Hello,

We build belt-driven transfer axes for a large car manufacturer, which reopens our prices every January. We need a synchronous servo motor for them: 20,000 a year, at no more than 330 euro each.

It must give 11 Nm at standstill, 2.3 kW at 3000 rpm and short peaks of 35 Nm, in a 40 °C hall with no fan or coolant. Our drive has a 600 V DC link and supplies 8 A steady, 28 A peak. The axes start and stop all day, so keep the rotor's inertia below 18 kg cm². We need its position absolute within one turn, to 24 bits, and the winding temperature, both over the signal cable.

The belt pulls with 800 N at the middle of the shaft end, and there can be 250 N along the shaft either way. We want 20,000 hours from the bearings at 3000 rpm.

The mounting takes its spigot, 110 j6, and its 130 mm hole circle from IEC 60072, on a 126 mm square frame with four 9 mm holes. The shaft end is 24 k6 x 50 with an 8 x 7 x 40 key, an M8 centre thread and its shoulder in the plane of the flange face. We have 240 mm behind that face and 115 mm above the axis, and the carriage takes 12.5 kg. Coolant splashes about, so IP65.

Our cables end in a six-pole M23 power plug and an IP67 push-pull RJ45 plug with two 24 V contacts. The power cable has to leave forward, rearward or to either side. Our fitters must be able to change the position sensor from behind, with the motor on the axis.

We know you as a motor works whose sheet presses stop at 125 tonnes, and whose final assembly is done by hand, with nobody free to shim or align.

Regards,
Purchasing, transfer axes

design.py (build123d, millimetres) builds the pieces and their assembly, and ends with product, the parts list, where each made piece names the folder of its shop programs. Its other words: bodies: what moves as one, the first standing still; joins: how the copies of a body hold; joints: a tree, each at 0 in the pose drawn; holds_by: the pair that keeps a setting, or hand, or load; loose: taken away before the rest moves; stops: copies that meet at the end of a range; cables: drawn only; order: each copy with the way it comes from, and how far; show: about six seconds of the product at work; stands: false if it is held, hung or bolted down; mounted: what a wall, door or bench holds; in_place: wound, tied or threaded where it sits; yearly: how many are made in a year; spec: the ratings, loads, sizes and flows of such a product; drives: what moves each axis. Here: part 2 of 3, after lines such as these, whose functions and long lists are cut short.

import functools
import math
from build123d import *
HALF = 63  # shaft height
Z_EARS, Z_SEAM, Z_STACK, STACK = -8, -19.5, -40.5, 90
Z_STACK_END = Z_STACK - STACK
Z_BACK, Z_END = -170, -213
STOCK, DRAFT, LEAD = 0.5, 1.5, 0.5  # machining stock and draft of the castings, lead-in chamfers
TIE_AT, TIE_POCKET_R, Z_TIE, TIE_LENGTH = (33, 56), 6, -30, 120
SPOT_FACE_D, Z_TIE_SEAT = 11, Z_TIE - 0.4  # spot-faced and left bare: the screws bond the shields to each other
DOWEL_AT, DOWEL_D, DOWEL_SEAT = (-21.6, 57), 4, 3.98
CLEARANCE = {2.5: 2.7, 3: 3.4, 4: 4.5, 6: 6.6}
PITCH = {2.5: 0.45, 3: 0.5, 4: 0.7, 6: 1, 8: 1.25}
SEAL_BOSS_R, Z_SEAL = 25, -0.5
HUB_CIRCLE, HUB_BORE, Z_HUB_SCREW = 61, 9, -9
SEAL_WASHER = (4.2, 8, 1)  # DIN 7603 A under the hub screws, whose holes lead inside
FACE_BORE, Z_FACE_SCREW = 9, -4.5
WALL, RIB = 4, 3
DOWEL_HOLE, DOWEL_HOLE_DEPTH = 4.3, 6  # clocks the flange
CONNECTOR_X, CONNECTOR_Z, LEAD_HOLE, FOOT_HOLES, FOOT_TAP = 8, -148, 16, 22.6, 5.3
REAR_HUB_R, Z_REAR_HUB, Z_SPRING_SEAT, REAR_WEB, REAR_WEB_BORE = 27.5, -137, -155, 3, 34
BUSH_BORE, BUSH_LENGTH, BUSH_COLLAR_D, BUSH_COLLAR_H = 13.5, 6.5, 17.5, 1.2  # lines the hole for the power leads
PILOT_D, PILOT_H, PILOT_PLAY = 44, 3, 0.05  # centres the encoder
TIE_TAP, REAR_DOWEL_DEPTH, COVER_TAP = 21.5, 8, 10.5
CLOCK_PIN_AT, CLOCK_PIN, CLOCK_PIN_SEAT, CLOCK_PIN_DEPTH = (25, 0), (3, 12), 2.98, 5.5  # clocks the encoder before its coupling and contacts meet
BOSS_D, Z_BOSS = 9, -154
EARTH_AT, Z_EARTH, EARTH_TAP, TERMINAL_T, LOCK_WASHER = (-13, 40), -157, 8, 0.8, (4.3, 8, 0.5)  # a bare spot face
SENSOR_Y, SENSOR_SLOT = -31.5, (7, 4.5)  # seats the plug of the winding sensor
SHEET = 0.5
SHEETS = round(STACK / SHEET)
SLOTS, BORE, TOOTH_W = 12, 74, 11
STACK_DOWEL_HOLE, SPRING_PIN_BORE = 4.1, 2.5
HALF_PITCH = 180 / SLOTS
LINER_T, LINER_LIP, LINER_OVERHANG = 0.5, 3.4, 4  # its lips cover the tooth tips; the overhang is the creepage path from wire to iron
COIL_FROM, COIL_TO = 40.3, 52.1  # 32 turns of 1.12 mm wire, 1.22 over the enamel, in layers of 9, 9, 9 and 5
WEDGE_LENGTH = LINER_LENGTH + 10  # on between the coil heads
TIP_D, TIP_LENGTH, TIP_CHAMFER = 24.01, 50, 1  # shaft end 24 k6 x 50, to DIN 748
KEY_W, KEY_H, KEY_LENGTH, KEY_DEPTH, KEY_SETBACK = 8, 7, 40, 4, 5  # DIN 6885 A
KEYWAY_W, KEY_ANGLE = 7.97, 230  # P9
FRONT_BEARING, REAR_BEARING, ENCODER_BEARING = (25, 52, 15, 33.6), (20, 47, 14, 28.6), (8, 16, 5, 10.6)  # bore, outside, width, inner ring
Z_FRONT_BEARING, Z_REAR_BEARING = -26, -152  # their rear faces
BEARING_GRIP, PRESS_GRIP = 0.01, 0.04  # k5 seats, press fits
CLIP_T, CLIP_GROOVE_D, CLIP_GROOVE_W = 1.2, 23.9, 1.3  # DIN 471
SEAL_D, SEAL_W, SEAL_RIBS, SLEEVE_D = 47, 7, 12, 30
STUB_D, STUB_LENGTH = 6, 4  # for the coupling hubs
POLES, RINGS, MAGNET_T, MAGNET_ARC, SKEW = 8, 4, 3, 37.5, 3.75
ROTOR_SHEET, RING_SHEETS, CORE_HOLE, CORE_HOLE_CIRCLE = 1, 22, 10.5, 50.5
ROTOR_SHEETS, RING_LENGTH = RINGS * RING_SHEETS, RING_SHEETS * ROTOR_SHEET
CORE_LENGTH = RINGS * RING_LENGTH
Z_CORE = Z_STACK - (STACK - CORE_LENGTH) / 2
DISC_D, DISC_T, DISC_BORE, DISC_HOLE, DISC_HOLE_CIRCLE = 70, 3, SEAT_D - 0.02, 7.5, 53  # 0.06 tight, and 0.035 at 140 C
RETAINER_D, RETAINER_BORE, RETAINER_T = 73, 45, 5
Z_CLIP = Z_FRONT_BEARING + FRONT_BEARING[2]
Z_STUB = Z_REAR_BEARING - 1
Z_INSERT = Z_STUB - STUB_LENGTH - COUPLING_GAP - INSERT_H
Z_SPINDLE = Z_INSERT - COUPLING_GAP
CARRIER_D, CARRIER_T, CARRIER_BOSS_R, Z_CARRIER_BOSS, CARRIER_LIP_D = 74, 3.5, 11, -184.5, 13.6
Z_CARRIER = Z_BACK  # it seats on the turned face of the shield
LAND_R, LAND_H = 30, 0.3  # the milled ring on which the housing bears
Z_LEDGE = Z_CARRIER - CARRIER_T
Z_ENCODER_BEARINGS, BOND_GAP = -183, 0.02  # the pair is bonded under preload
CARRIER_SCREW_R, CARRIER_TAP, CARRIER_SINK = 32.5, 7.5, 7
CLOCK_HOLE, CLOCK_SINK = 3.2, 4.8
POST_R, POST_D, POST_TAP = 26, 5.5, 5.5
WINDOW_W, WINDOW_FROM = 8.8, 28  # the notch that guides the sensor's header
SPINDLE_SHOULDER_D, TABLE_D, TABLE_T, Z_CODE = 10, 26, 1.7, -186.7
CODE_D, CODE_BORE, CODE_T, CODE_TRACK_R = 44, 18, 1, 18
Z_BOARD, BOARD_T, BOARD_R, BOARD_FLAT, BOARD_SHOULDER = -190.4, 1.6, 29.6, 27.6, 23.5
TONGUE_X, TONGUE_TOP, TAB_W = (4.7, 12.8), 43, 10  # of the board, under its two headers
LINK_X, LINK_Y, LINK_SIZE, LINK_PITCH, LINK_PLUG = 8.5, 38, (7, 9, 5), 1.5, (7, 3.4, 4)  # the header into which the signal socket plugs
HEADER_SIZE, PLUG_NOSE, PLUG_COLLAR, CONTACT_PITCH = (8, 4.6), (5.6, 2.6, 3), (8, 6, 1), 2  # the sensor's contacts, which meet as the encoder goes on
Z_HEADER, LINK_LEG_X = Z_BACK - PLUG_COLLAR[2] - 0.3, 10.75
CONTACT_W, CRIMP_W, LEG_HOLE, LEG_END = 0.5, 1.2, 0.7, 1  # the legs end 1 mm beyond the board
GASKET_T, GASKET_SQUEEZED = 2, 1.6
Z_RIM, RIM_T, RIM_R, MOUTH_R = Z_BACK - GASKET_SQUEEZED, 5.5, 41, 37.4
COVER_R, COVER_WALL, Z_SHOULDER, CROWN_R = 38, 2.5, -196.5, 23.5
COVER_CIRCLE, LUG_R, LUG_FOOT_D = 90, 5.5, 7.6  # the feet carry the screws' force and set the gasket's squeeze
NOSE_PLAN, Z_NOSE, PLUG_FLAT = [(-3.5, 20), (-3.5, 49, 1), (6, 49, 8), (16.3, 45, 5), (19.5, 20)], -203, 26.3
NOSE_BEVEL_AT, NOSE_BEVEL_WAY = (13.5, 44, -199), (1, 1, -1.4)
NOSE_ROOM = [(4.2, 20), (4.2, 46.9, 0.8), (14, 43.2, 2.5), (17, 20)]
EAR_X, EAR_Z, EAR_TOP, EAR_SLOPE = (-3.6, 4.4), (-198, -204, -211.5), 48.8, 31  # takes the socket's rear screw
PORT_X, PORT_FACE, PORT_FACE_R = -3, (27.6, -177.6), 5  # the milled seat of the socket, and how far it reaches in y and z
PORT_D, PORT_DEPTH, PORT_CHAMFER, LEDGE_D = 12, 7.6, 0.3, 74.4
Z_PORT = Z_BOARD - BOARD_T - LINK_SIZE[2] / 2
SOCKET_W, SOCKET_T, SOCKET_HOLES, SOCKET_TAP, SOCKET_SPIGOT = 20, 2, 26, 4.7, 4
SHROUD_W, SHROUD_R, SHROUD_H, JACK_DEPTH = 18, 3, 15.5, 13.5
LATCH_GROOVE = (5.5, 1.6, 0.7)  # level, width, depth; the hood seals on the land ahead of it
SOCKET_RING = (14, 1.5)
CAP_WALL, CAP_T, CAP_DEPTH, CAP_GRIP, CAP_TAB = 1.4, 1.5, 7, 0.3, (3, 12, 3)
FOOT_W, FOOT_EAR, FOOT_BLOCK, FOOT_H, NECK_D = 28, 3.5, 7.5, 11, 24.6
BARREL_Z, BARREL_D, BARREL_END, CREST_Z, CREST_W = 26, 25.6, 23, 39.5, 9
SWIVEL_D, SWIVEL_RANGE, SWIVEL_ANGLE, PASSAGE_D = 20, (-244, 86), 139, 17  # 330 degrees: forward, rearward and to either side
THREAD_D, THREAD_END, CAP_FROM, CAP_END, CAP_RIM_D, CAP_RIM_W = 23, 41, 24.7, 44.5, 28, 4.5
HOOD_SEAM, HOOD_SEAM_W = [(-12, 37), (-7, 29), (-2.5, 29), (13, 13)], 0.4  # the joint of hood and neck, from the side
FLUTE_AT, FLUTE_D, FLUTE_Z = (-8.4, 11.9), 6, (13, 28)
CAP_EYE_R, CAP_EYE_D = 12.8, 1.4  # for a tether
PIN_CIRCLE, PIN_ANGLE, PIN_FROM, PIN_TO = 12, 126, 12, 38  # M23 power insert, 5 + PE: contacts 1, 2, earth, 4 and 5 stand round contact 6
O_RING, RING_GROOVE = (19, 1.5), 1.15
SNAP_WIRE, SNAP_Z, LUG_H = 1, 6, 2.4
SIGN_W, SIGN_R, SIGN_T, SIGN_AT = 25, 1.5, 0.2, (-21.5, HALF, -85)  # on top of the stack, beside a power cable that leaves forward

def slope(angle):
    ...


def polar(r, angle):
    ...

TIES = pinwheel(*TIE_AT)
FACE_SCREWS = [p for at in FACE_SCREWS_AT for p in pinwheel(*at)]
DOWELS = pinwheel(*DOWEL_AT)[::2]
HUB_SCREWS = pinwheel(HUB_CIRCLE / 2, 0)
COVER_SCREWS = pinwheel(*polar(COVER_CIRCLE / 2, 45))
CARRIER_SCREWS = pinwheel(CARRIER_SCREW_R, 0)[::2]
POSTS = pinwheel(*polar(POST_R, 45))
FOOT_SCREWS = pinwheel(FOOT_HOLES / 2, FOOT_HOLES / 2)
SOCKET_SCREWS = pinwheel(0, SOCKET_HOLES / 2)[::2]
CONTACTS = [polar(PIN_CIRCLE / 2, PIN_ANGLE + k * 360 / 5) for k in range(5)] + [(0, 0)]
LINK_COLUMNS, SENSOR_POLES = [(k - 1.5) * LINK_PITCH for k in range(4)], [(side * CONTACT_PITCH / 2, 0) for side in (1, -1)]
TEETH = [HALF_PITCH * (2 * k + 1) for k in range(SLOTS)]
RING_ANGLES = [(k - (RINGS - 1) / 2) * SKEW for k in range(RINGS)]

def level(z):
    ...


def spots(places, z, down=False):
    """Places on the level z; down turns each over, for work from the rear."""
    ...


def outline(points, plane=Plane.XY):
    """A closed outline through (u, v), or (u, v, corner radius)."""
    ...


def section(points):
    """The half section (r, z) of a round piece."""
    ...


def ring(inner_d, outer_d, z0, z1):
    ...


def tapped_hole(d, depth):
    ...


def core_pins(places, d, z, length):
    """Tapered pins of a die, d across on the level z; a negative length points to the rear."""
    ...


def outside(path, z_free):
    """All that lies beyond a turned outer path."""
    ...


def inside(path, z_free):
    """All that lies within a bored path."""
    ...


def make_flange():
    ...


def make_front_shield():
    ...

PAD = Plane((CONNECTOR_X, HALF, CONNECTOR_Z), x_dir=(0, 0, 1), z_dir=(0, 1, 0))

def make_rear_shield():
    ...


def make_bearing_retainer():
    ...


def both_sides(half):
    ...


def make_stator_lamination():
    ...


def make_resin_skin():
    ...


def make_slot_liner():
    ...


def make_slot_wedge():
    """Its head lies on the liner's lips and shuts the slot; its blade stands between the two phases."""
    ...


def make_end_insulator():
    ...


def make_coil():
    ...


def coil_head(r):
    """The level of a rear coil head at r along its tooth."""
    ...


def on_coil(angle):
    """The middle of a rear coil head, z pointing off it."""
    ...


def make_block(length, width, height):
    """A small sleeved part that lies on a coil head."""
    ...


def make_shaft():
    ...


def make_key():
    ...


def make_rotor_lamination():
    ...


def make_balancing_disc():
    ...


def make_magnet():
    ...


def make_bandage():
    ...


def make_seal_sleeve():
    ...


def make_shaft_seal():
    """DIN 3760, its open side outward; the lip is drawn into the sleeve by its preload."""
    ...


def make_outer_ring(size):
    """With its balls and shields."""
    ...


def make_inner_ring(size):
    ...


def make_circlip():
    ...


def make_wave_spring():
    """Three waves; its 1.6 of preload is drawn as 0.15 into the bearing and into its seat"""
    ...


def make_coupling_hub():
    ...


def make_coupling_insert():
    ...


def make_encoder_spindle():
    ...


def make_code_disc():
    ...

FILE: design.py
@functools.cache
def carrier_casting():
    z_front, z_rear, z_land = Z_CARRIER + STOCK, Z_LEDGE + LAND_H, Z_LEDGE - LAND_H
    pilot, seat, lip = PILOT_D / 2, ENCODER_BEARING[1] / 2, CARRIER_LIP_D / 2
    z_pilot = Z_BACK + PILOT_H + STOCK
    with BuildPart() as casting:
        revolve(section([(CARRIER_D / 2, z_front), (pilot + STOCK, z_front, 0.6), (pilot + 0.3, z_pilot), (pilot - 2.3, z_pilot), (pilot - 2.6, z_front - 1.5, 1),
                         (seat - 0.3, z_front - 1.5), (seat - 0.9, Z_ENCODER_BEARINGS + STOCK), (lip - 0.3, Z_ENCODER_BEARINGS + STOCK),
                         (lip - STOCK, Z_CARRIER_BOSS), (CARRIER_BOSS_R - 0.3, Z_CARRIER_BOSS), (CARRIER_BOSS_R, z_rear, 1.5),
                         (LAND_R - 0.6, z_rear), (LAND_R, z_land), (CARRIER_D / 2 - 0.2, z_land)]), Axis.Z)
        with BuildSketch(level(z_rear)):
            with Locations(*POSTS):
                Circle(POST_D / 2 + 0.45)
        extrude(amount=Z_BOARD - STOCK - z_rear, taper=DRAFT)
        with BuildSketch(level(z_front)):
            with Locations((0, -WINDOW_FROM)):
                RectangleRounded(WINDOW_W, 2 * WINDOW_W, 1, align=(Align.CENTER, Align.MAX))
        extrude(amount=z_land - z_front, taper=-3, mode=Mode.SUBTRACT)
    return casting.part


def carrier_cuts():
    """Pilot and face, and the bearing seat."""
    r, seat, z = (PILOT_D - PILOT_PLAY) / 2, (ENCODER_BEARING[1] + BOND_GAP) / 2, Z_BACK + PILOT_H
    return ([(r - 3.5, z), (r - LEAD, z), (r, z - LEAD), (r, Z_CARRIER), (CARRIER_D / 2 + 1, Z_CARRIER)],
            [(seat + 1, Z_CARRIER - LEAD), (seat, Z_CARRIER - 1 - LEAD), (seat, Z_ENCODER_BEARINGS), (CARRIER_LIP_D / 2, Z_ENCODER_BEARINGS), (CARRIER_LIP_D / 2, Z_CARRIER_BOSS - 1)])


def make_encoder_carrier():
    outer, inner = carrier_cuts()
    with BuildPart() as carrier:
        add(carrier_casting())
        revolve(outside(outer, Z_SPRING_SEAT), Axis.Z, mode=Mode.SUBTRACT)
        revolve(inside(inner, Z_SPRING_SEAT), Axis.Z, mode=Mode.SUBTRACT)
        split(bisect_by=level(Z_BOARD), keep=Keep.TOP)
        revolve(ring(2 * LAND_R - 1, CARRIER_D + 1, Z_LEDGE - 1, Z_LEDGE), Axis.Z, mode=Mode.SUBTRACT)
        with Locations(*spots([CLOCK_PIN_AT], Z_CARRIER)):
            CounterSinkHole(CLOCK_HOLE / 2, CLOCK_SINK / 2, CARRIER_T, 90)
        with Locations(*spots(POSTS, Z_BOARD, True)):
            add(tapped_hole(2.5, POST_TAP), mode=Mode.SUBTRACT)
        with Locations(*spots(CARRIER_SCREWS, Z_CARRIER)):
            CounterSinkHole(CLEARANCE[3] / 2, CARRIER_SINK / 2, CARRIER_T, 90)
    return carrier.part


def board_outline():
    """Seen from the rear, where the parts are: its x is the motor's -x."""
    with BuildSketch() as sketch:
        Circle(BOARD_R)
        with Locations((0, BOARD_SHOULDER)):
            Rectangle(2 * BOARD_FLAT, 3 * BOARD_R, align=(Align.CENTER, Align.MAX), mode=Mode.INTERSECT)
        with Locations((-sum(TONGUE_X) / 2, TONGUE_TOP)):
            RectangleRounded(TONGUE_X[1] - TONGUE_X[0], BOARD_R, 1.5, align=(Align.CENTER, Align.MAX))
        with Locations((0, SENSOR_Y - HEADER_SIZE[1] / 2 - 0.3)):
            RectangleRounded(TAB_W, BOARD_R, 1.5, align=(Align.CENTER, Align.MIN))
        fillet([v for v in sketch.vertices() if abs(v.Y - BOARD_SHOULDER) < 0.01 or v.Y < -BOARD_SHOULDER and abs(Vector(v).length - BOARD_R) < 0.01], 1)
    return sketch.sketch


def make_encoder_board():
    with BuildPart() as board:
        extrude(board_outline(), amount=BOARD_T)
        with Locations(*POSTS):
            Hole(CLEARANCE[2.5] / 2)
        with Locations((-LINK_LEG_X, LINK_Y)):
            with GridLocations(LINK_PITCH, LINK_PITCH, 2, 4):
                Hole(LEG_HOLE / 2)
        with Locations(*[(x, SENSOR_Y) for x, _ in SENSOR_POLES]):
            Hole(LEG_HOLE / 2)
    return board.part


def make_signal_socket():
    """z points out of the port and x away from the shaft. The zinc body takes the cable's pull and its screen; the plug at the back floats."""
    # Its insulator and contacts are drawn as one with the body
    z_latch, latch_w, latch_depth = LATCH_GROOVE
    z_plug = PORT_X - (LINK_X - LINK_SIZE[0] / 2) - LINK_PLUG[2]
    with BuildPart() as socket:
        with BuildSketch():
            RectangleRounded(SOCKET_W, SOCKET_W, SHROUD_R + 1)
            with Locations(*SOCKET_SCREWS):
                Circle(SHROUD_R)
            make_hull()
        extrude(amount=SOCKET_T)
        with BuildSketch():
            RectangleRounded(SHROUD_W, SHROUD_W, SHROUD_R)
        extrude(amount=SHROUD_H)
        chamfer(socket.edges().group_by(Axis.Z)[-1], LEAD)
        with BuildSketch(level(z_latch)):
            Rectangle(SOCKET_W, SOCKET_W)
            RectangleRounded(SHROUD_W - 2 * latch_depth, SHROUD_W - 2 * latch_depth, SHROUD_R - latch_depth, mode=Mode.SUBTRACT)
        extrude(amount=latch_w, mode=Mode.SUBTRACT)
        jack = [(-4.75, 5.95), (2.15, 5.95), (2.15, 3.1), (3.55, 3.1), (3.55, 2), (4.75, 2)]
        extrude(outline(both_sides(jack), level(SHROUD_H)), amount=JACK_DEPTH, dir=(0, 0, -1), mode=Mode.SUBTRACT)
        with Locations(*SOCKET_SCREWS):
            Hole(CLEARANCE[2.5] / 2)
        revolve(ring(SOCKET_RING[0] - 0.2, SOCKET_RING[0] + 4, 0, RING_GROOVE), Axis.Z, mode=Mode.SUBTRACT)
        r = PORT_D / 2 - 0.05
        revolve(section([(0, 0), (r, 0), (r, LEAD - SOCKET_SPIGOT), (r - LEAD, -SOCKET_SPIGOT), (0, -SOCKET_SPIGOT)]), Axis.Z)
        with BuildSketch(level(z_plug)):
            Rectangle(*LINK_PLUG[:2])
        extrude(amount=-z_plug)
        chamfer(socket.edges().group_by(Axis.Z)[0], 0.3)
        with BuildSketch(level(z_plug)):
            with GridLocations(LINK_PITCH, LINK_PITCH, 4, 2):
                Rectangle(CONTACT_W, CONTACT_W)
        extrude(amount=LINK_PLUG[2], mode=Mode.SUBTRACT)
    return socket.part


def shrouded_header(size, plug, contacts):
    """The body of a header that opens toward +z, at z = 0, with a lead-in for the plug."""
    with BuildPart() as header:
        Box(*size, align=(Align.CENTER, Align.CENTER, Align.MAX))
        with BuildSketch():
            Rectangle(plug[0] + 0.2, plug[1] + 0.2)
        extrude(amount=-plug[2] - LEAD, mode=Mode.SUBTRACT)
        chamfer(header.faces().sort_by(Axis.Z)[-1].inner_wires()[0].edges(), LEAD)
        add(contacts, mode=Mode.SUBTRACT)
    return header.part


def make_signal_pin(row):
    """Bent square into the board; row is -1 next to the board and 1 above."""
    y, y_end, half = row * LINK_PITCH / 2, -LINK_SIZE[2] / 2 - BOARD_T - LEG_END, CONTACT_W / 2
    z = LINK_X - LINK_SIZE[0] / 2 - LINK_LEG_X - y
    with BuildPart() as pin:
        extrude(outline([(y - half, -LEAD), (y - half, z + half), (y_end, z + half), (y_end, z - half), (y + half, z - half), (y + half, -LEAD)], Plane.YZ), amount=half, both=True)
    return pin.part


def make_sensor_pin():
    with BuildPart() as pin:
        with BuildSketch(level(-LEAD)):
            Rectangle(CONTACT_W, CONTACT_W)
        extrude(amount=Z_BOARD - BOARD_T - LEG_END - Z_HEADER + LEAD)
    return pin.part


def make_signal_header():
    depth, width, height = LINK_SIZE
    return shrouded_header((width, height, depth), LINK_PLUG, [Pos(x, 0) * make_signal_pin(row) for x in LINK_COLUMNS for row in (-1, 1)])


def make_sensor_header():
    return shrouded_header((*HEADER_SIZE, Z_HEADER - Z_BOARD), PLUG_NOSE, [Pos(*at) * make_sensor_pin() for at in SENSOR_POLES])


def make_sensor_contact():
    """Crimped on the sensor's wire, it grips a pin of the header."""
    z_tip = Z_HEADER - Z_BACK - PLUG_NOSE[2]
    with BuildPart() as contact:
        with BuildSketch(level(z_tip)):
            Rectangle(CRIMP_W, CRIMP_W)
        extrude(amount=WALL - z_tip)
        with BuildSketch(level(z_tip)):
            Rectangle(CONTACT_W, CONTACT_W)
        extrude(amount=PLUG_NOSE[2], mode=Mode.SUBTRACT)
    return contact.part


def make_sensor_plug():
    """z = 0 is the rear face of the shield, on which its collar bears."""
    z_tip = Z_HEADER - Z_BACK - PLUG_NOSE[2]
    with BuildPart() as plug:
        with BuildSketch():
            SlotOverall(*(side + PRESS_GRIP for side in SENSOR_SLOT))
        extrude(amount=WALL)
        chamfer(plug.edges().group_by(Axis.Z)[-1], 0.3)
        with BuildSketch():
            RectangleRounded(*PLUG_COLLAR[:2], 1)
        extrude(amount=-PLUG_COLLAR[2])
        with BuildSketch():
            Rectangle(*PLUG_NOSE[:2])
        extrude(amount=z_tip)
        chamfer(plug.edges().group_by(Axis.Z)[0], LEAD)
        with BuildSketch(level(z_tip)):
            with Locations(*SENSOR_POLES):
                Rectangle(CRIMP_W, CRIMP_W)
        extrude(amount=WALL - z_tip, mode=Mode.SUBTRACT)
    return plug.part


def nose(points, wall, z):
    """The socket's nose, or with a wall the room in it, from its end on to the level z."""
    z_end = Z_NOSE + wall
    with BuildPart() as box:
        plan = outline(points, level(z_end))
        loft([plan, Pos(0, 0, z - z_end) * offset(plan, (z - z_end) * slope(DRAFT), mode=Mode.PRIVATE)], ruled=True)
        fillet(box.edges().group_by(Axis.Z)[0], 0.7)
        split(bisect_by=Plane(NOSE_BEVEL_AT, z_dir=NOSE_BEVEL_WAY).offset(-wall), keep=Keep.BOTTOM)
    return box.part


def socket_ear():
    z_root, z_knee, z_end = EAR_Z
    with BuildPart() as ear:
        with BuildSketch(level(z_root)):
            with Locations((sum(EAR_X) / 2, EAR_TOP)):
                RectangleRounded(EAR_X[1] - EAR_X[0], EAR_TOP - NOSE_PLAN[0][1] - 1, 1, align=(Align.CENTER, Align.MAX))
        extrude(amount=z_end - z_root, taper=DRAFT)
        split(bisect_by=Plane((0, EAR_TOP - 0.2, z_knee), z_dir=(0, 1, -slope(EAR_SLOPE))), keep=Keep.BOTTOM)
    return ear.part


def rim_outline(z, lugs=True):
    with BuildSketch() as sketch:
        add(outline(NOSE_PLAN))
        offset(amount=(Z_RIM - Z_NOSE) * slope(DRAFT) + 1.5)
        Circle(RIM_R)
        if lugs:
            with PolarLocations(COVER_CIRCLE / 2 - LUG_R, 4, 45):
                SlotCenterToCenter(2 * LUG_R, 2 * LUG_R)
        fillet([v for v in sketch.vertices() if abs(Vector(v).length - RIM_R) < 0.01 and abs(v.Y) > 1], 2)
    return level(z) * sketch.sketch


def cover_shell(wall):
    """The housing's dome, or with a wall the room inside it."""
    z_top = Z_RIM - 1 + 2 * bool(wall)
    r = COVER_R - wall
    with BuildPart() as shell:
        revolve(section([(0, z_top), (r, z_top), (r - (z_top - Z_SHOULDER) * slope(DRAFT), Z_SHOULDER + 0.4 * wall, 6 - wall),
                         (CROWN_R - 0.4 * wall, Z_END + wall, 5 - wall), (0, Z_END + wall)]), Axis.Z)
        # A flat leaves the way free for the hood of the signal plug
        with BuildSketch(level(Z_END - 1)):
            with Locations((NOSE_ROOM[0][0] + 2 * bool(wall) - 1, PLUG_FLAT - wall)):
                Rectangle(50, 30, align=(Align.MAX, Align.MIN))
        extrude(amount=z_top - Z_END + 1, taper=DRAFT, mode=Mode.SUBTRACT)
    return shell.part


PORT_PLANE = Plane((PORT_X, LINK_Y, Z_PORT), x_dir=(0, 1, 0), z_dir=(-1, 0, 0))


def port_core():
    """The tip of the die's slide, which cores the port."""
    return PORT_PLANE * core_pins([(0, 0)], PORT_D - STOCK, 2, -PORT_DEPTH - 2)


@functools.cache
def housing_casting():
    z_ledge = Z_LEDGE + LAND_H
    with BuildPart() as casting:
        extrude(rim_outline(Z_RIM), amount=-RIM_T, taper=2.5)
        with BuildSketch(level(Z_RIM)):
            with Locations(*COVER_SCREWS):
                Circle(LUG_FOOT_D / 2)
        extrude(amount=GASKET_SQUEEZED + LAND_H, taper=3)
        add(cover_shell(0))
        add(nose(NOSE_PLAN, 0, Z_RIM - 1))
        add(socket_ear())
        add(cover_shell(COVER_WALL), mode=Mode.SUBTRACT)
        add(nose(NOSE_ROOM, COVER_WALL, Z_RIM + 1), mode=Mode.SUBTRACT)
        add(port_core(), mode=Mode.SUBTRACT)
        # Bosses for the carrier's screws, and its seat
        with BuildSketch(level(Z_END)):
            with PolarLocations(CARRIER_SCREW_R + 1.8, 2):
                SlotOverall(12, 8.4)
        bosses = extrude(amount=z_ledge - Z_END, taper=DRAFT, mode=Mode.PRIVATE)
        add(bosses & cover_shell(1))
        with BuildSketch(level(Z_RIM)):
            Circle(MOUTH_R)
        extrude(amount=z_ledge - Z_RIM, taper=4, mode=Mode.SUBTRACT)
    return casting.part


def make_encoder_housing():
    y_face, z_face = PORT_FACE
    with BuildPart() as housing:
        add(housing_casting())
        # Feet and ledge are milled in one set-up, so that the ledge holds the carrier on the shield as the feet come down
        split(bisect_by=level(Z_BACK), keep=Keep.BOTTOM)
        revolve(ring(0, LEDGE_D, Z_LEDGE, Z_BACK), Axis.Z, mode=Mode.SUBTRACT)
        with Locations(*spots(COVER_SCREWS, Z_BACK)):
            Hole(CLEARANCE[4] / 2, GASKET_SQUEEZED + RIM_T)
        with Locations(*spots(CARRIER_SCREWS, Z_LEDGE)):
            add(tapped_hole(3, CARRIER_TAP), mode=Mode.SUBTRACT)
        # Seat, port and blind screw holes for the signal socket
        with BuildSketch(PORT_PLANE):
            with Locations((y_face - LINK_Y, Z_PORT - z_face)):
                RectangleRounded(40, 50, PORT_FACE_R, align=Align.MIN)
        extrude(amount=3, mode=Mode.SUBTRACT)
        with Locations(PORT_PLANE):
            CounterSinkHole(PORT_D / 2, PORT_D / 2 + PORT_CHAMFER, PORT_DEPTH, 90)
            with Locations(*SOCKET_SCREWS):
                add(tapped_hole(2.5, SOCKET_TAP), mode=Mode.SUBTRACT)
    return housing.part


def make_encoder_gasket():
    with BuildPart() as gasket:
        with BuildSketch():
            add(rim_outline(0, lugs=False))
            Circle(MOUTH_R, mode=Mode.SUBTRACT)
        extrude(amount=GASKET_T)
    return gasket.part


def make_socket_cap():
    """z = 0 is the mouth of the socket, on whose sealing land it grips."""
    bore = SHROUD_W - CAP_GRIP
    with BuildPart() as cap:
        with BuildSketch(level(-CAP_DEPTH)):
            RectangleRounded(bore + 2 * CAP_WALL, bore + 2 * CAP_WALL, SHROUD_R + CAP_WALL)
        extrude(amount=CAP_DEPTH + CAP_T, taper=1)
        fillet(cap.edges().group_by(Axis.Z)[-1], CAP_T)
        with BuildSketch(level(CAP_T)):
            with Locations((SHROUD_W / 3, 0)):
                RectangleRounded(*CAP_TAB[:2], 1.4)
        extrude(amount=CAP_TAB[2], taper=5)
        fillet(cap.edges().group_by(Axis.Z)[-1], 0.8)
        with BuildSketch():
            RectangleRounded(bore, bore, SHROUD_R - CAP_GRIP / 2)
        extrude(amount=-CAP_DEPTH, mode=Mode.SUBTRACT)
        chamfer(cap.faces().sort_by(Axis.Z)[0].inner_wires()[0].edges(), 0.4)
    return cap.part


# ======== Power connector: z along the swivel, x along the barrel

BARREL = Plane((0, 0, BARREL_Z), x_dir=(0, 1, 0), z_dir=(1, 0, 0))
LUG_ARC = (360 - SWIVEL_RANGE[1] + SWIVEL_RANGE[0]) / 2


def make_connector_foot():
    with BuildPart() as foot:
        with BuildSketch():
            RectangleRounded(FOOT_W, FOOT_W, 3)
        extrude(amount=FOOT_H)
        revolve(section([(0, 0), (FOOT_W, 0), (FOOT_W, FOOT_BLOCK - 2), (FOOT_W / 2 - 0.5, FOOT_BLOCK + 0.5), (NECK_D / 2, FOOT_H - 1.5),
                         (NECK_D / 2, FOOT_H), (0, FOOT_H)]), Axis.Z, mode=Mode.INTERSECT)
        with BuildSketch(level(FOOT_EAR)):
            with GridLocations(FOOT_HOLES + 4, FOOT_HOLES + 4, 2, 2):
                RectangleRounded(10.2, 10.2, 3.1)
        extrude(amount=FOOT_H, mode=Mode.SUBTRACT)
        with Locations(*FOOT_SCREWS):
            Hole(3.2 / 2)
        Hole(LEAD_HOLE / 2)
        revolve(ring(0, SWIVEL_D + 0.1, 4, FOOT_H), Axis.Z, mode=Mode.SUBTRACT)
        revolve(ring(O_RING[0] - 0.2, O_RING[0] + 4, 0, RING_GROOVE), Axis.Z, mode=Mode.SUBTRACT)
        # Groove for the snap ring, and the track of the elbow's lug, whose ends are the swivel's stops
        revolve(ring(SWIVEL_D, SWIVEL_D + SNAP_WIRE + 0.1, SNAP_Z - SNAP_WIRE / 2 - 0.03, SNAP_Z + SNAP_WIRE / 2 + 0.03), Axis.Z, mode=Mode.SUBTRACT)
        revolve(Rot(0, 0, SWIVEL_ANGLE + SWIVEL_RANGE[0]) * ring(SWIVEL_D, SWIVEL_D + 2.4, FOOT_H - LUG_H - 0.1, FOOT_H), Axis.Z, 360 - LUG_ARC, mode=Mode.SUBTRACT)
    return foot.part


def elbow_body(inset=0):
    """Neck and hood with its flat crest, rounded at the back."""
    r, crest = BARREL_D / 2 - inset, CREST_Z - BARREL_Z - inset
    with BuildPart() as body:
        with BuildSketch(BARREL.offset(-r - 1)):
            Circle(r)
            Polygon((-r * 0.8, r * 0.58), (r * 0.8, r * 0.58), (CREST_W / 2, crest), (-CREST_W / 2, crest), align=None)
        extrude(amount=BARREL_END + r + 1)
        with BuildSketch():
            Circle(r + 0.3)
            Rectangle(2 * BARREL_END, 2 * r + 0.6, align=(Align.MIN, Align.CENTER))
        extrude(amount=CREST_Z + 1, mode=Mode.INTERSECT)
        revolve(ring(0, NECK_D - 2 * inset, FOOT_H, BARREL_Z + 2), Axis.Z)
        with BuildSketch(level(FOOT_H + 0.5)):
            Circle(r + 0.3)
            with Locations((-r * 0.6, 0)):
                Rectangle(r, 2 * r, align=(Align.MAX, Align.CENTER), mode=Mode.INTERSECT)
        extrude(amount=BARREL_Z + r * 0.58 - FOOT_H - 0.5)
    return body.part


def make_connector_elbow():
    r = BARREL_D / 2
    with BuildPart() as elbow:
        add(elbow_body())
        # The mitred seam of the hood, and the flutes on both sides of the spine
        with BuildPart(mode=Mode.SUBTRACT):
            extrude(outline(HOOD_SEAM + [(x + HOOD_SEAM_W / 2, z + HOOD_SEAM_W) for x, z in HOOD_SEAM[::-1]], Plane.XZ), amount=BARREL_D, both=True)
            add(elbow_body(HOOD_SEAM_W), mode=Mode.SUBTRACT)
        with BuildPart(mode=Mode.SUBTRACT) as flutes:
            with BuildSketch(level(FLUTE_Z[0])):
                with Locations(*[(FLUTE_AT[0], side * FLUTE_AT[1]) for side in (1, -1)]):
                    Circle(FLUTE_D / 2)
            extrude(amount=FLUTE_Z[1] - FLUTE_Z[0])
            fillet(flutes.edges().filter_by(GeomType.CIRCLE), FLUTE_D / 2 - 0.5)
        # Grip flats, and the screw that shuts the hood
        with Locations(*[(BARREL_END - 9.5, side * (r + 1.3), BARREL_Z - 1) for side in (1, -1)]):
            Box(7, 4, 14, mode=Mode.SUBTRACT)
        revolve(Pos(3.3 - r, 0, CREST_Z) * ring(4, 4.8, -0.6, 0), Axis((3.3 - r, 0, 0), (0, 0, 1)), mode=Mode.SUBTRACT)
        extrude(Pos(3.3 - r, 0, CREST_Z) * star(2.3), amount=-1.2, mode=Mode.SUBTRACT)
        # Spigot, lug and passage
        revolve(ring(0, SWIVEL_D, 4, FOOT_H), Axis.Z)
        revolve(ring(SWIVEL_D - 1, SWIVEL_D + 2.2, FOOT_H - LUG_H, FOOT_H), Axis.Z, LUG_ARC)
        revolve(ring(SWIVEL_D - SNAP_WIRE, SWIVEL_D + 1, SNAP_Z - SNAP_WIRE / 2, SNAP_Z + SNAP_WIRE / 2), Axis.Z, mode=Mode.SUBTRACT)
        revolve(ring(0, PASSAGE_D, 0, BARREL_Z + 7), Axis.Z, mode=Mode.SUBTRACT)
        with BuildSketch(BARREL):
            Circle(SWIVEL_D / 2)
        extrude(amount=BARREL_END, mode=Mode.SUBTRACT)
    return elbow.part


def make_swivel_ring():
    with BuildPart() as snap:
        revolve(ring(SWIVEL_D - SNAP_WIRE, SWIVEL_D + SNAP_WIRE, SNAP_Z - SNAP_WIRE / 2, SNAP_Z + SNAP_WIRE / 2), Axis.Z, 330)
    return snap.part


def make_connector_thread():
    with BuildPart() as sleeve:
        revolve(section([(SWIVEL_D / 2, BARREL_END), (NECK_D / 2, BARREL_END), (NECK_D / 2, CAP_FROM), (THREAD_D / 2, CAP_FROM),
                         (THREAD_D / 2, THREAD_END - LEAD), (THREAD_D / 2 - LEAD, THREAD_END), (SWIVEL_D / 2, THREAD_END)]), Axis.Z)
    return sleeve.part


def make_connector_insert():
    with BuildPart() as insert:
        revolve(ring(0, SWIVEL_D, PIN_FROM + 4, PIN_TO - 9), Axis.Z)
        with Locations(*CONTACTS):
            Hole(3 / 2)
    return insert.part


def make_contact_pin():
    with BuildPart() as pin:
        revolve(section([(0, PIN_FROM), (1.5, PIN_FROM), (1.5, PIN_TO - 9), (1, PIN_TO - 9), (1, PIN_TO, 0.8), (0, PIN_TO)]), Axis.Z)
    return pin.part


def make_dust_cap():
    z_rim = CAP_END - CAP_RIM_W
    with BuildPart() as cap:
        revolve(ring(0, BARREL_D, CAP_FROM, z_rim), Axis.Z)
        with BuildSketch(level(z_rim)):
            Circle(CAP_RIM_D / 2)
            with Locations(*[polar(CAP_RIM_D / 2 + 0.5, a) for a in range(162, 379, 12)]):
                Circle(1.1, mode=Mode.SUBTRACT)
            with PolarLocations(CAP_RIM_D / 2 + 0.1, 2, 60, 120):
                Rectangle(2, 14, mode=Mode.SUBTRACT)
            with Locations((0, CAP_EYE_R)):
                Circle(CAP_EYE_D / 2, mode=Mode.SUBTRACT)
        extrude(amount=CAP_RIM_W)
        for d in (11, 21):
            revolve(ring(d, d + 1.2, CAP_END - 0.4, CAP_END), Axis.Z, mode=Mode.SUBTRACT)
        revolve(ring(0, THREAD_D - 0.04, CAP_FROM, CAP_END - 2), Axis.Z, mode=Mode.SUBTRACT)
    return cap.part


def make_o_ring(size):
    with BuildPart() as seal:
        Torus(sum(size) / 2, size[1] / 2)
    return seal.part


def make_lead_bush():
    bore, r, collar = BUSH_BORE / 2, LEAD_HOLE / 2 + 0.1, BUSH_COLLAR_D / 2 - 0.1
    with BuildPart() as bush:
        revolve(section([(bore, 0, 0.5), (collar, 0), (collar, -BUSH_COLLAR_H), (r, -BUSH_COLLAR_H), (r, -BUSH_LENGTH, 0.5), (bore, -BUSH_LENGTH, 0.5)]), Axis.Z)
    return bush.part


def make_earth_terminal():
    with BuildPart() as terminal:
        with BuildSketch():
            Circle(4)
            Rectangle(8, 3.6, align=(Align.MIN, Align.CENTER))
            Circle(4.3 / 2, mode=Mode.SUBTRACT)
        extrude(amount=TERMINAL_T)
        with BuildSketch(Plane.YZ.offset(6.5)):
            with Locations((0, 1.9)):
                Circle(1.9)
        extrude(amount=5)
    return terminal.part


def make_warning_sign():
    """A triangle of film, its tip toward +x; the black print isn't drawn."""
    with BuildPart() as sign:
        extrude(outline([(*polar(SIGN_W / math.sqrt(3), a), SIGN_R) for a in (0, 120, 240)]), amount=SIGN_T)
    return sign.part


# ======== Fasteners

def star(d):
    """A six-lobed recess, d across its points."""
    with BuildSketch() as sketch:
        Circle(d / 2)
        with PolarLocations(0.54 * d, 6):
            Circle(0.18 * d, mode=Mode.SUBTRACT)
    return sketch.sketch


def make_screw(d, length, head_d, head_h, lobed=False):
    with BuildPart() as screw:
        revolve(section([(0, -length), (0.38 * d, -length), (d / 2, 0.12 * d - length), (d / 2, 0), (head_d / 2, 0),
                         (head_d / 2, 0.9 * head_h), (head_d / 2 - 0.1 * head_h, head_h), (0, head_h)]), Axis.Z)
        with BuildSketch(level(head_h)):
            if lobed:
                add(star(1.1 * d))
            else:
                RegularPolygon(0.4 * d, 6, major_radius=False)
        extrude(amount=-0.55 * head_h, mode=Mode.SUBTRACT)
    return screw.part


def make_countersunk_screw(d, length):
    with BuildPart() as screw:
        revolve(section([(0, -length), (d / 2, -length), (d / 2, -0.62 * d), (1.12 * d, 0), (0, 0)]), Axis.Z)
        with BuildSketch():
            RegularPolygon(d / 3, 6, major_radius=False)
        extrude(amount=-0.4 * d, mode=Mode.SUBTRACT)
    return screw.part


def make_washer(bore, d, t, teeth=0):
    with BuildPart() as washer:
        with BuildSketch():
            Circle(d / 2)
            Circle(bore / 2, mode=Mode.SUBTRACT)
            if teeth:
                with PolarLocations(d / 2, teeth):
                    Rectangle(1.6, 0.5, mode=Mode.SUBTRACT)
        extrude(amount=t)
    return washer.part


def make_dowel(d, length):
    with BuildPart() as dowel:
        Cylinder(d / 2, length, align=(Align.CENTER, Align.CENTER, Align.MIN))
        chamfer(dowel.edges().filter_by(GeomType.CIRCLE), d / 10)
    return dowel.part


def make_spring_pin(length):
    """ISO 8752, drawn as its holes squeeze it."""
    with BuildPart() as pin:
        add(make_dowel(STACK_DOWEL_HOLE + PRESS_GRIP, length))
        with BuildSketch():
            Circle(SPRING_PIN_BORE / 2)
            Rectangle(DOWEL_D, 0.4, align=(Align.MIN, Align.CENTER))
        extrude(amount=length, mode=Mode.SUBTRACT)
    return pin.part


# ======== Assembly

MOTOR = Location(Plane((0, 0, HALF), x_dir=(0, 1, 0), z_dir=(1, 0, 0)))
ROTOR = MOTOR * Rot(0, 0, KEY_ANGLE)
FOOT = MOTOR * Location(PAD)
ELBOW = FOOT * Rot(0, 0, SWIVEL_ANGLE)
NOSE = ELBOW * Location(BARREL)
PORT = MOTOR * Location(PORT_PLANE)
OVER = Rot(0, 180, 0)
BOARD = MOTOR * Pos(0, 0, Z_BOARD) * OVER
SIGNAL_HEADER = PORT * Pos(0, 0, PORT_X - LINK_X + LINK_SIZE[0] / 2)
SENSOR_HEADER, SENSOR_PLUG = (MOTOR * Pos(0, SENSOR_Y, z) for z in (Z_HEADER, Z_BACK))
EARTH = MOTOR * Pos(*EARTH_AT, Z_EARTH) * Rot(0, 0, 10)
STAR_TOOTH, SENSOR_TOOTH = 0, 8
FRONT_DOWEL, REAR_DOWEL = 35, 16
ENCODER_BEARING_Z = [Z_ENCODER_BEARINGS + k * ENCODER_BEARING[2] for k in range(2)]

if __name__ == "__main__":
    lamination, rotor_lamination, liner, insulator, coil = make_stator_lamination(), make_rotor_lamination(), make_slot_liner(), make_end_insulator(), make_coil()

    magnet, disc, hub, pin = make_magnet(), make_balancing_disc(), make_coupling_hub(), make_contact_pin()
    small_inner, small_outer = make_inner_ring(ENCODER_BEARING), make_outer_ring(ENCODER_BEARING)
    tie_screw, face_screw, hub_screw = make_screw(6, TIE_LENGTH, 10, 6), make_screw(4, 25, 7, 4, True), make_screw(4, 25, 7, 3.1, True)
    seal_washer, lock_washer, wedge = make_washer(*SEAL_WASHER), make_washer(*LOCK_WASHER, teeth=11), make_slot_wedge()
    cover_screw, foot_screw, board_screw = make_screw(4, 14, 7, 4), make_screw(3, 8, 5.5, 3), make_screw(2.5, 6, 4.5, 2.5)
    carrier_screw, front_dowel, rear_dowel = make_countersunk_screw(3, 10), make_dowel(DOWEL_D, FRONT_DOWEL), make_spring_pin(REAR_DOWEL)
    short_pin, long_pin, sensor_pin, sensor_contact = make_signal_pin(-1), make_signal_pin(1), make_sensor_pin(), make_sensor_contact()
    assembly = Compound(children=[
        MOTOR * make_flange(),  # Flange-1
        MOTOR * make_front_shield(),  # Front shield-1
        MOTOR * make_rear_shield(),  # Rear shield-1
        *[MOTOR * Pos(0, 0, Z_STACK_END + k * SHEET) * lamination for k in range(SHEETS)],  # Stator lamination
        MOTOR * Pos(0, 0, Z_STACK_END) * make_resin_skin(),  # Impregnating resin-1
        MOTOR * Pos(0, 0, Z_STACK) * insulator,  # End insulator-1
        MOTOR * Pos(0, 0, Z_STACK_END) * OVER * insulator,  # End insulator-2
        *[MOTOR * Rot(0, 0, a - HALF_PITCH) * Pos(0, 0, Z_STACK_END - LINER_OVERHANG) * liner for a in TEETH],  # Slot liner
        *[MOTOR * Rot(0, 0, a) * Pos(0, 0, Z_STACK - STACK / 2) * coil for a in TEETH],  # Coil
        *[MOTOR * Rot(0, 0, a - HALF_PITCH) * Pos(0, 0, Z_STACK - (STACK + WEDGE_LENGTH) / 2) * wedge for a in TEETH],  # Slot wedge
        MOTOR * on_coil(TEETH[STAR_TOOTH]) * make_block(8, 6, 3.5),  # Star splice-1
        MOTOR * on_coil(TEETH[SENSOR_TOOTH]) * make_block(8, 3.5, 2),  # Winding sensor-1
        *[MOTOR * at * tie_screw for at in spots(TIES, Z_TIE_SEAT)],  # Tie screw
        *[MOTOR * at * front_dowel for at in spots(DOWELS, Z_SEAM + DOWEL_HOLE_DEPTH - 1 - FRONT_DOWEL)],  # Front dowel
        *[MOTOR * at * rear_dowel for at in spots(DOWELS, Z_STACK_END - REAR_DOWEL_DEPTH)],  # Rear dowel
        *[MOTOR * at * face_screw for at in spots(FACE_SCREWS, Z_FACE_SCREW)],  # Face screw
        *[MOTOR * at * seal_washer for at in spots(HUB_SCREWS, Z_HUB_SCREW)],  # Sealing washer
        *[MOTOR * at * hub_screw for at in spots(HUB_SCREWS, Z_HUB_SCREW + SEAL_WASHER[2])],  # Hub screw
        MOTOR * Pos(0, 0, Z_FRONT_BEARING - RETAINER_T) * make_bearing_retainer(),  # Bearing retainer-1
        MOTOR * Pos(0, 0, Z_SEAL - SEAL_W) * make_shaft_seal(),  # Shaft seal-1
        MOTOR * Pos(0, 0, Z_FRONT_BEARING) * make_outer_ring(FRONT_BEARING),  # Front bearing outer ring-1
        MOTOR * Pos(0, 0, Z_REAR_BEARING) * make_outer_ring(REAR_BEARING),  # Rear bearing outer ring-1
        MOTOR * Pos(0, 0, Z_SPRING_SEAT) * make_wave_spring(),  # Wave spring-1
        ROTOR * make_shaft(),  # Shaft-1
        ROTOR * Pos(round(TIP_D) / 2 - KEY_DEPTH, 0, TIP_LENGTH - KEY_SETBACK - KEY_LENGTH / 2) * make_key(),  # Key-1
        *[ROTOR * Pos(0, 0, Z_CORE - (k + 1) * ROTOR_SHEET) * Rot(0, 0, RING_ANGLES[k // RING_SHEETS]) * rotor_lamination for k in range(ROTOR_SHEETS)],  # Rotor lamination
        *[ROTOR * Pos(0, 0, z) * disc for z in (Z_CORE, Z_CORE - CORE_LENGTH - DISC_T)],  # Balancing disc
        *[ROTOR * Pos(0, 0, Z_CORE - (k + 1) * RING_LENGTH) * Rot(0, 0, p * 360 / POLES + RING_ANGLES[k] - MAGNET_ARC / 2) * magnet
          for k in range(RINGS) for p in range(POLES)],  # Magnet
        ROTOR * Pos(0, 0, Z_CORE - CORE_LENGTH) * make_bandage(),  # Bandage-1
        ROTOR * Pos(0, 0, Z_FRONT_BEARING) * make_inner_ring(FRONT_BEARING),  # Front bearing inner ring-1
        ROTOR * Pos(0, 0, Z_REAR_BEARING) * make_inner_ring(REAR_BEARING),  # Rear bearing inner ring-1
        ROTOR * Pos(0, 0, Z_CLIP) * make_circlip(),  # Circlip-1
        ROTOR * Pos(0, 0, Z_CLIP + CLIP_T) * make_seal_sleeve(),  # Seal sleeve-1
        ROTOR * Pos(0, 0, Z_STUB) * OVER * hub,  # Coupling hub-1
        ROTOR * Pos(0, 0, Z_SPINDLE - STUB_LENGTH) * Rot(0, 0, 90) * hub,  # Coupling hub-2
        ROTOR * Pos(0, 0, Z_INSERT) * make_coupling_insert(),  # Coupling insert-1
        ROTOR * make_encoder_spindle(),  # Encoder spindle-1
        ROTOR * Pos(0, 0, Z_CODE - CODE_T) * make_code_disc(),  # Code disc-1
        *[ROTOR * Pos(0, 0, z) * small_inner for z in ENCODER_BEARING_Z],  # Encoder bearing inner ring
        *[MOTOR * Pos(0, 0, z) * small_outer for z in ENCODER_BEARING_Z],  # Encoder bearing outer ring
        MOTOR * make_encoder_carrier(),  # Encoder carrier-1
        BOARD * make_encoder_board(),  # Encoder board-1
        SIGNAL_HEADER * make_signal_header(),  # Signal header-1
        *[SIGNAL_HEADER * Pos(x, 0) * short_pin for x in LINK_COLUMNS],  # Short signal pin
        *[SIGNAL_HEADER * Pos(x, 0) * long_pin for x in LINK_COLUMNS],  # Long signal pin
        SENSOR_HEADER * make_sensor_header(),  # Sensor header-1
        *[SENSOR_HEADER * Pos(*at) * sensor_pin for at in SENSOR_POLES],  # Sensor pin
        SENSOR_PLUG * make_sensor_plug(),  # Sensor plug-1
        *[SENSOR_PLUG * Pos(*at) * sensor_contact for at in SENSOR_POLES],  # Sensor contact
        *[MOTOR * at * board_screw for at in spots(POSTS, Z_BOARD - BOARD_T, True)],  # Board screw
        *[MOTOR * at * carrier_screw for at in spots(CARRIER_SCREWS, Z_CARRIER - 0.14)],  # Carrier screw
        MOTOR * make_encoder_housing(),  # Encoder housing-1
        MOTOR * Pos(0, 0, Z_BACK - (GASKET_T + GASKET_SQUEEZED) / 2) * make_encoder_gasket(),  # Encoder gasket-1
        *[MOTOR * at * cover_screw for at in spots(COVER_SCREWS, Z_RIM - RIM_T, True)],  # Housing screw
        PORT * make_signal_socket(),  # Signal socket-1
        PORT * Pos(0, 0, RING_GROOVE / 2) * make_o_ring(SOCKET_RING),  # Socket seal-1
        *[PORT * at * board_screw for at in spots(SOCKET_SCREWS, SOCKET_T)],  # Socket screw
        PORT * Pos(0, 0, SHROUD_H) * make_socket_cap(),  # Socket cap-1
        MOTOR * Pos(*CLOCK_PIN_AT, Z_BACK + CLOCK_PIN_DEPTH - CLOCK_PIN[1]) * make_dowel(*CLOCK_PIN),  # Encoder dowel-1
        EARTH * Pos(0, 0, LOCK_WASHER[2]) * make_earth_terminal(),  # Earth terminal-1
        *[EARTH * Pos(0, 0, z) * lock_washer for z in (0, LOCK_WASHER[2] + TERMINAL_T)],  # Lock washer
        EARTH * Pos(0, 0, TERMINAL_T + 2 * LOCK_WASHER[2]) * make_screw(4, 8, 7, 4),  # Earth screw-1
        FOOT * make_lead_bush(),  # Lead bush-1
        FOOT * make_connector_foot(),  # Connector foot-1
        FOOT * Pos(0, 0, RING_GROOVE / 2) * make_o_ring(O_RING),  # Foot seal-1
        *[FOOT * at * foot_screw for at in spots(FOOT_SCREWS, FOOT_EAR)],  # Foot screw
        ELBOW * make_connector_elbow(),  # Connector elbow-1
        ELBOW * make_swivel_ring(),  # Swivel ring-1
        NOSE * make_connector_thread(),  # Connector thread-1
        NOSE * make_connector_insert(),  # Connector insert-1
        *[NOSE * Pos(*at) * pin for at in CONTACTS],  # Contact pin
        NOSE * make_dust_cap(),  # Dust cap-1
        MOTOR * Location(Plane(SIGN_AT, x_dir=(0, 0, 1), z_dir=(0, 1, 0))) * make_warning_sign(),  # Warning sign-1
    ])


# ======== Product

def copies(name, count):
    return [f"{name}-{k + 1}" for k in range(count)]


def place(frame, *xyz):
    return [round(v, 2) for v in (frame * Pos(*xyz)).position]


def way(frame, *xyz):
    return [round(v, 3) for v in ((frame * Pos(*xyz)).position - frame.position).normalized()]


def stop_at(body, frame, point, heading):
    return [body, place(frame, *point), way(frame, *heading)]


def arc_stop(r, angle, z, rise=0):
    return stop_at("frame", MOTOR, (*polar(r, angle), z), (*polar(1, angle + 90), rise))


Z_WIRES = -147.5  # the level of the jumpers
# U, V, W follow each other clockwise, seen on the shaft end, to IEC 60034-8
PHASES = [(2, 46, "brown rubber"), (1, 49.2, "black rubber"), (3, 42.8, "grey rubber")]  # U, V, W: first tooth, radius of the jumpers, colour
PHASE_CONTACTS, EARTH_CONTACT = (1, 2, 6), 3


def jumper(r, start, end, last):
    """A sleeved wire that leaves one coil head and follows the circle r."""
    steps = max(round((end - start - 40) / 20), 1)
    middle = [arc_stop(r, start + 20 + (end - start - 40) * k / steps, Z_WIRES) for k in range(steps + 1)] if end - start > 45 else []
    return [arc_stop(r, start + 4, coil_head(r) + 0.3, -0.7), *middle, last]


def winding_wires():
    wires = []
    star = TEETH[STAR_TOOTH] + 360
    for first, r, colour in PHASES:
        angles = [TEETH[first] + 90 * k for k in range(4)]
        for a, b in zip(angles, angles[1:]):
            wires.append(jumper(r, a, b, arc_stop(r, b - 7, coil_head(r) + 0.3, 0.7)))
        if angles[-1] < star:
            wires.append(jumper(r, angles[-1], star, arc_stop(min(r, 48), star - 3, coil_head(r) - 2, 0.2)))
    return [{"d": 1.6, "finish": "#c9a24a rubber", "through": through} for through in wires]


def to_pin(k, x, y):
    """From the hole in the pad, at (x, y) off its middle, up the elbow to contact k."""
    u, v = CONTACTS[k - 1]
    return [stop_at("frame", FOOT, (x, y, -BUSH_LENGTH), (0, 0, 1)), stop_at("frame", FOOT, (x, y, 3), (0, 0, 1)),
            stop_at("elbow", ELBOW, (-1 - v * 0.6, u * 0.6, 12), (0, 0, 1)), stop_at("elbow", NOSE, (u, v, PIN_FROM + 0.5), (0, 0, 1))]


def power_leads():
    leads = []
    for (first, r, colour), contact, (x, y), side in zip(PHASES, PHASE_CONTACTS, ((0, 0), (-2, 3), (-2, -3)), (0, -1, 1)):
        r = max(r - 2, COIL_FROM + 2.5)
        start = stop_at("frame", MOTOR, (*polar(r, TEETH[first] - 5 * side), coil_head(r) + 0.3), (0.8 * side, -0.3, -1))
        leads.append({"d": 2.2, "finish": colour, "through": [start, *to_pin(contact, x, y)]})
    leads.append({"d": 2.2, "finish": "#7da33a rubber", "through": [stop_at("frame", EARTH, (11, 0, 2.4), (1, 0, 0)), *to_pin(EARTH_CONTACT, -4.4, 0)]})
    return leads


def sensor_lead():
    """Short and fixed: its two crimped contacts latch into the plug through the bore, before the rotor goes in."""
    return {"d": 1.6, "finish": "white rubber", "through": [
        stop_at("frame", MOTOR * on_coil(TEETH[SENSOR_TOOTH]), (-3.5, 0, 1.2), (-1, 0, 0.5)),
        stop_at("frame", MOTOR, (-6, SENSOR_Y - 3, Z_BOSS + 2), (0.4, 0.25, -1)), stop_at("frame", SENSOR_PLUG, (0, 0, WALL - 0.3), (0, 0, -1))]}


def made(folder, material, finish):
    return {"folder": folder, "material": material, "finish": finish}


def bought(name, material, finish, grams, **more):
    return {"bought": name, "material": material, "finish": finish, "grams": grams, **more}


def each(names, **step):
    return [{"put": [name], **step} for name in names]


PAINT = "#555c5f paint"
FRONT, REAR, UP = [1, 0, 0], [-1, 0, 0], [0, 0, 1]
SHEET_NAMES, CORE_NAMES = copies("Stator lamination", SHEETS), copies("Rotor lamination", ROTOR_SHEETS)
LINERS, COILS, WEDGES = (copies(name, SLOTS) for name in ("Slot liner", "Coil", "Slot wedge"))
MAGNETS, PINS = copies("Magnet", POLES * RINGS), copies("Contact pin", 6)
CONNECTOR = "M23 angled rotatable power receptacle, 6 poles, 630 V 30 A, friction swivel"
CONNECTOR_PARTS = ["Connector elbow-1", "Swivel ring-1", "Connector thread-1", "Connector insert-1", *PINS]
LINK_UNIT, SENSOR_UNIT = "shrouded right-angle header, 2 x 4 poles, 125 C", "shrouded blind-mate header, 2 poles, 19 high, 125 C"
FRONT_BEARING_UNIT = "BEARING 6205 E 2Z C3, reinforced, 17.8 kN"
PLUG_UNIT = "blind-mate panel plug, 2 crimped poles, 150 C"
SIGNAL_PINS, SENSOR_PINS, SENSOR_CONTACTS = copies("Short signal pin", 4) + copies("Long signal pin", 4), copies("Sensor pin", 2), copies("Sensor contact", 2)
M4X25 = [{"male": True, "d": 4, "pitch": PITCH[4], "from": [0, 0, 0], "to": [0, 0, -25]}]

product = {
    "name": "Synchronous servo motor, 126 mm frame, 11 Nm",
    "yearly": 20000,
    "pieces": {
        "Flange": made("flange", "aluminium A380", "aluminium"),  # bare on its face only; its rim takes the paint of the body
        "Front shield": made("front_shield", "aluminium A380", PAINT),
        "Rear shield": made("rear_shield", "aluminium A380", PAINT),
        "Stator lamination": made("stator_lamination", "electrical steel M400-50A", "steel"),
        "End insulator": made("end_insulator", "PBT-GF30 V0", "black plastic"),
        "Slot liner": made("slot_liner", "PPSU", "#e3d5ae plastic"),
        "Slot wedge": made("slot_wedge", "PPSU", "#b98a3c plastic"),
        "Bearing retainer": made("bearing_retainer", "mild steel S235", "zinc steel"),
        "Shaft": made("shaft", "steel C45", "steel"),
        "Rotor lamination": made("rotor_lamination", "steel DC01", "steel"),
        "Balancing disc": made("balancing_disc", "stainless steel 304", "stainless steel"),
        "Seal sleeve": made("seal_sleeve", "bearing steel 100Cr6", "steel"),
        "Coupling hub": made("coupling_hub", "sintered steel", "steel"),
        "Coupling insert": made("coupling_insert", "PPSU", "black plastic"),
        "Encoder spindle": made("encoder_spindle", "stainless steel 303", "stainless steel"),
        "Encoder carrier": made("encoder_carrier", "aluminium A380", "aluminium"),
        "Encoder board": made("encoder_board", "FR4", "green plastic"),
        "Encoder housing": made("encoder_housing", "aluminium A380", PAINT),
        "Encoder gasket": made("encoder_gasket", "rubber FKM", "black rubber"),
        "Socket cap": made("socket_cap", "rubber NBR", "#555c5f rubber"),
        "Coil": bought("enamelled copper winding wire 1.12 mm, grade 2, class 200, 32 turns wound on the tooth", "copper", "copper", 69),
        "Impregnating resin": bought("class F epoxy dipping resin, cured on the wound stack and painted over", "epoxy", PAINT, 11),
        "Star splice": bought("insulated crimp splice 4 mm2", "copper", "white plastic", 1),
        "Winding sensor": bought("Pt1000 temperature sensor, sleeved for reinforced insulation", "ceramic", "white plastic", 0.3),
        "Magnet": bought("NdFeB arc magnet N38UH 21.9 x 3, nickel-plated", "NdFeB", "nickel", 11.2),
        "Bandage": bought("glass-fibre banding tape 0.15 x 10, two layers", "glass fibre", "#d9cf9f plastic", 11),
        "Key": bought("parallel key DIN 6885 A 8x7x40", "steel", "steel", 17),
        "Circlip": bought("circlip DIN 471 25x1.2", "spring steel", "blackened steel", 1.9, flexible=True),
        "Wave spring": bought("wave spring washer for a 47 mm bearing seat, 4.6 free, 150 N at 3", "spring steel", "blackened steel", 2.3, flexible=True),
        "Shaft seal": bought("radial shaft seal DIN 3760 30x47x7 FKM", "rubber FKM", "#17535a rubber", 12),
        "Front bearing inner ring": bought(FRONT_BEARING_UNIT, "steel", "steel", 40),
        "Front bearing outer ring": bought(FRONT_BEARING_UNIT, "steel", "steel", 90),
        "Rear bearing inner ring": {"bought": "BEARING 6204", "grams": 32},
        "Rear bearing outer ring": {"bought": "BEARING 6204", "grams": 74},
        "Encoder bearing inner ring": {"bought": "BEARING 688"},
        "Encoder bearing outer ring": {"bought": "BEARING 688"},
        "Code disc": bought("reflective absolute code disc 44 x 18 x 1, chrome on glass", "glass", "chrome", 3.2),
        "Signal socket": bought("shielded RJ45 flange socket IP67 for push-pull plugs, with two 24 V contacts and a board plug, 125 C", "zinc", "nickel", 22),
        "Socket seal": {"bought": "ORING 14x1.5", "material": "rubber FKM"},
        "Signal header": bought(LINK_UNIT, "PPS-GF40", "black plastic", 0.3),
        "Short signal pin": bought(LINK_UNIT, "brass", "gold", 0.02),
        "Long signal pin": bought(LINK_UNIT, "brass", "gold", 0.03),
        "Sensor header": bought(SENSOR_UNIT, "PPS-GF40", "black plastic", 1.1),
        "Sensor pin": bought(SENSOR_UNIT, "brass", "gold", 0.05),
        "Sensor plug": bought(PLUG_UNIT, "PPS-GF40", "white plastic", 0.3),
        "Sensor contact": bought(PLUG_UNIT, "phosphor bronze", "gold", 0.1),
        "Lead bush": bought("flanged rubber bush for a 16 mm hole", "silicone", "black rubber", 0.6),
        "Earth terminal": bought("ring terminal M4 1.5 mm2", "copper", "tin", 0.8),
        "Connector foot": bought(CONNECTOR, "zinc", "#35393b paint", 24),
        "Connector elbow": bought(CONNECTOR, "zinc", "#35393b paint", 62),
        "Swivel ring": bought(CONNECTOR, "spring steel", "steel", 0.5, flexible=True),
        "Connector thread": bought(CONNECTOR, "brass", "nickel", 16),
        "Connector insert": bought(CONNECTOR, "PA6-GF30 V0", "#b0261e plastic", 5),
        "Contact pin": bought(CONNECTOR, "brass", "gold", 1.2),
        "Dust cap": bought("push-on dust cap for M23 receptacles", "LDPE", "#303436 plastic", 4),
        "Warning sign": bought("self-adhesive hot-surface sign ISO 7010 W017, 25 mm, polyester film, 150 C", "PET", "#f2c230 plastic", 0.1),
        "Foot seal": {"bought": "ORING 19x1.5", "material": "rubber FKM"},
        # Earth, tie, face and socket screws go in dry, on bare seats; the others take thread locker; 6 Nm on the tie screws, 1.5 Nm on M4
        "Tie screw": {"bought": "ISO4762 M6x120", "finish": "#35393b paint"},
        "Face screw": bought("ISO 14579 M4x25 hexalobular socket cap screw", "steel", "zinc steel", 3.3, threads=M4X25),
        "Hub screw": bought("ISO 14580 M4x25 hexalobular socket cheese head screw", "steel", "zinc steel", 3, threads=M4X25),
        "Sealing washer": bought("sealing ring DIN 7603 A 4x8x1", "copper", "copper", 0.3),
        "Lock washer": bought("serrated lock washer DIN 6798 A 4.3", "spring steel", "zinc steel", 0.1),
        "Housing screw": {"bought": "ISO4762 M4x14"},
        "Earth screw": {"bought": "ISO4762 M4x8"},
        "Foot screw": {"bought": "ISO4762 M3x8", "finish": "blackened steel"},
        "Carrier screw": {"bought": "ISO10642 M3x10"},
        "Board screw": {"bought": "ISO4762 M2.5x6"},
        "Socket screw": {"bought": "ISO4762 M2.5x6"},
        "Front dowel": {"bought": "ISO2338 4x35"},
        "Rear dowel": bought("slotted spring pin ISO 8752 4x16", "spring steel", "steel", 1),
        "Encoder dowel": {"bought": "ISO2338 3x12"},
    },
    "bodies": {
        "frame": [],
        "rotor": ["Shaft-1", "Key-1", *CORE_NAMES, *copies("Balancing disc", 2), *MAGNETS, "Bandage-1", "Front bearing inner ring-1",
                  "Rear bearing inner ring-1", "Circlip-1", "Seal sleeve-1", *copies("Coupling hub", 2), "Coupling insert-1",
                  "Encoder spindle-1", "Code disc-1", *copies("Encoder bearing inner ring", 2)],
        "elbow": CONNECTOR_PARTS,
        "power cap": ["Dust cap-1"],
        "signal cap": ["Socket cap-1"],
    },
    "joins": [
        # A bead of sealant at the outer edge of the three joints of flange, shields and stack leaves their faces bare; it isn't drawn
        # Four laser seams in the grooves hold the stack and bond every sheet to earth
        *[[a, b, "weld"] for a, b in zip(SHEET_NAMES, SHEET_NAMES[1:])],
        # The resin bonds all of the winding, and one neighbour of each piece is listed
        ["Impregnating resin-1", SHEET_NAMES[0], "glue"], ["End insulator-1", SHEET_NAMES[-1], "glue"], ["End insulator-2", SHEET_NAMES[0], "glue"],
        *[[coil, "End insulator-2", "glue"] for coil in COILS],
        *[[liner, coil, "glue"] for liner, coil in zip(LINERS, COILS)],
        *[[wedge, liner, "glue"] for wedge, liner in zip(WEDGES, LINERS)],
        ["Star splice-1", COILS[STAR_TOOTH], "glue"], ["Winding sensor-1", COILS[SENSOR_TOOTH], "glue"],
        *[[dowel, "Front shield-1", "press"] for dowel in copies("Front dowel", 2)],
        *[[dowel, other, "press"] for dowel in copies("Rear dowel", 2) for other in ("Rear shield-1", SHEET_NAMES[2])],
        ["Encoder dowel-1", "Rear shield-1", "press"],
        ["Shaft seal-1", "Flange-1", "press"], ["Sensor plug-1", "Rear shield-1", "press"], ["Lead bush-1", "Rear shield-1", "press"],
        *[[name, "Shaft-1", "press"] for name in (*CORE_NAMES, *copies("Balancing disc", 2), "Key-1", "Seal sleeve-1", "Coupling hub-1",
                                                  "Front bearing inner ring-1", "Rear bearing inner ring-1")],
        # Each magnet is bonded to all the sheets under it, and the bandage to all magnets
        *[[magnet, CORE_NAMES[k // POLES * RING_SHEETS + RING_SHEETS // 2], "glue"] for k, magnet in enumerate(MAGNETS)],
        ["Bandage-1", "Magnet-1", "glue"], ["Balancing disc-2", CORE_NAMES[-1], "glue"],
        ["Coupling hub-2", "Encoder spindle-1", "press"],
        # The insert grips the tenons, but slides on them as an Oldham coupling does, and pulls apart with the encoder
        *[["Coupling insert-1", hub, "press"] for hub in copies("Coupling hub", 2)],
        *[[name, "Encoder spindle-1", "glue"] for name in ("Code disc-1", *copies("Encoder bearing inner ring", 2))],
        *[[name, "Encoder carrier-1", "glue"] for name in copies("Encoder bearing outer ring", 2)],
        *[[pin, "Encoder board-1", "solder"] for pin in SIGNAL_PINS + SENSOR_PINS],
        ["Warning sign-1", "Impregnating resin-1", "glue"],
    ],
    "joints": [
        {"name": "shaft", "type": "hinge", "on": "frame", "moves": "rotor", "at": place(MOTOR, 0, 0, 0), "axis": FRONT},
        {"name": "swivel", "type": "hinge", "on": "frame", "moves": "elbow", "at": place(FOOT, 0, 0, FOOT_H), "axis": UP,
         "range": list(SWIVEL_RANGE), "holds_by": ["Connector foot-1", "Connector elbow-1"]},
        # The two caps are pulled off before the cables are plugged in
        {"name": "power cap", "type": "slide", "on": "elbow", "moves": "power cap", "at": place(NOSE, 0, 0, CAP_END), "axis": way(NOSE, 0, 0, 1),
         "range": [0, 25], "loose": True},
        {"name": "signal cap", "type": "slide", "on": "frame", "moves": "signal cap", "at": place(PORT, 0, 0, SHROUD_H), "axis": way(PORT, 0, 0, 1),
         "range": [0, 15], "loose": True},
    ],
    "stops": [{"joint": "swivel", "at": end, "between": ["Connector elbow-1", "Connector foot-1"]} for end in SWIVEL_RANGE],
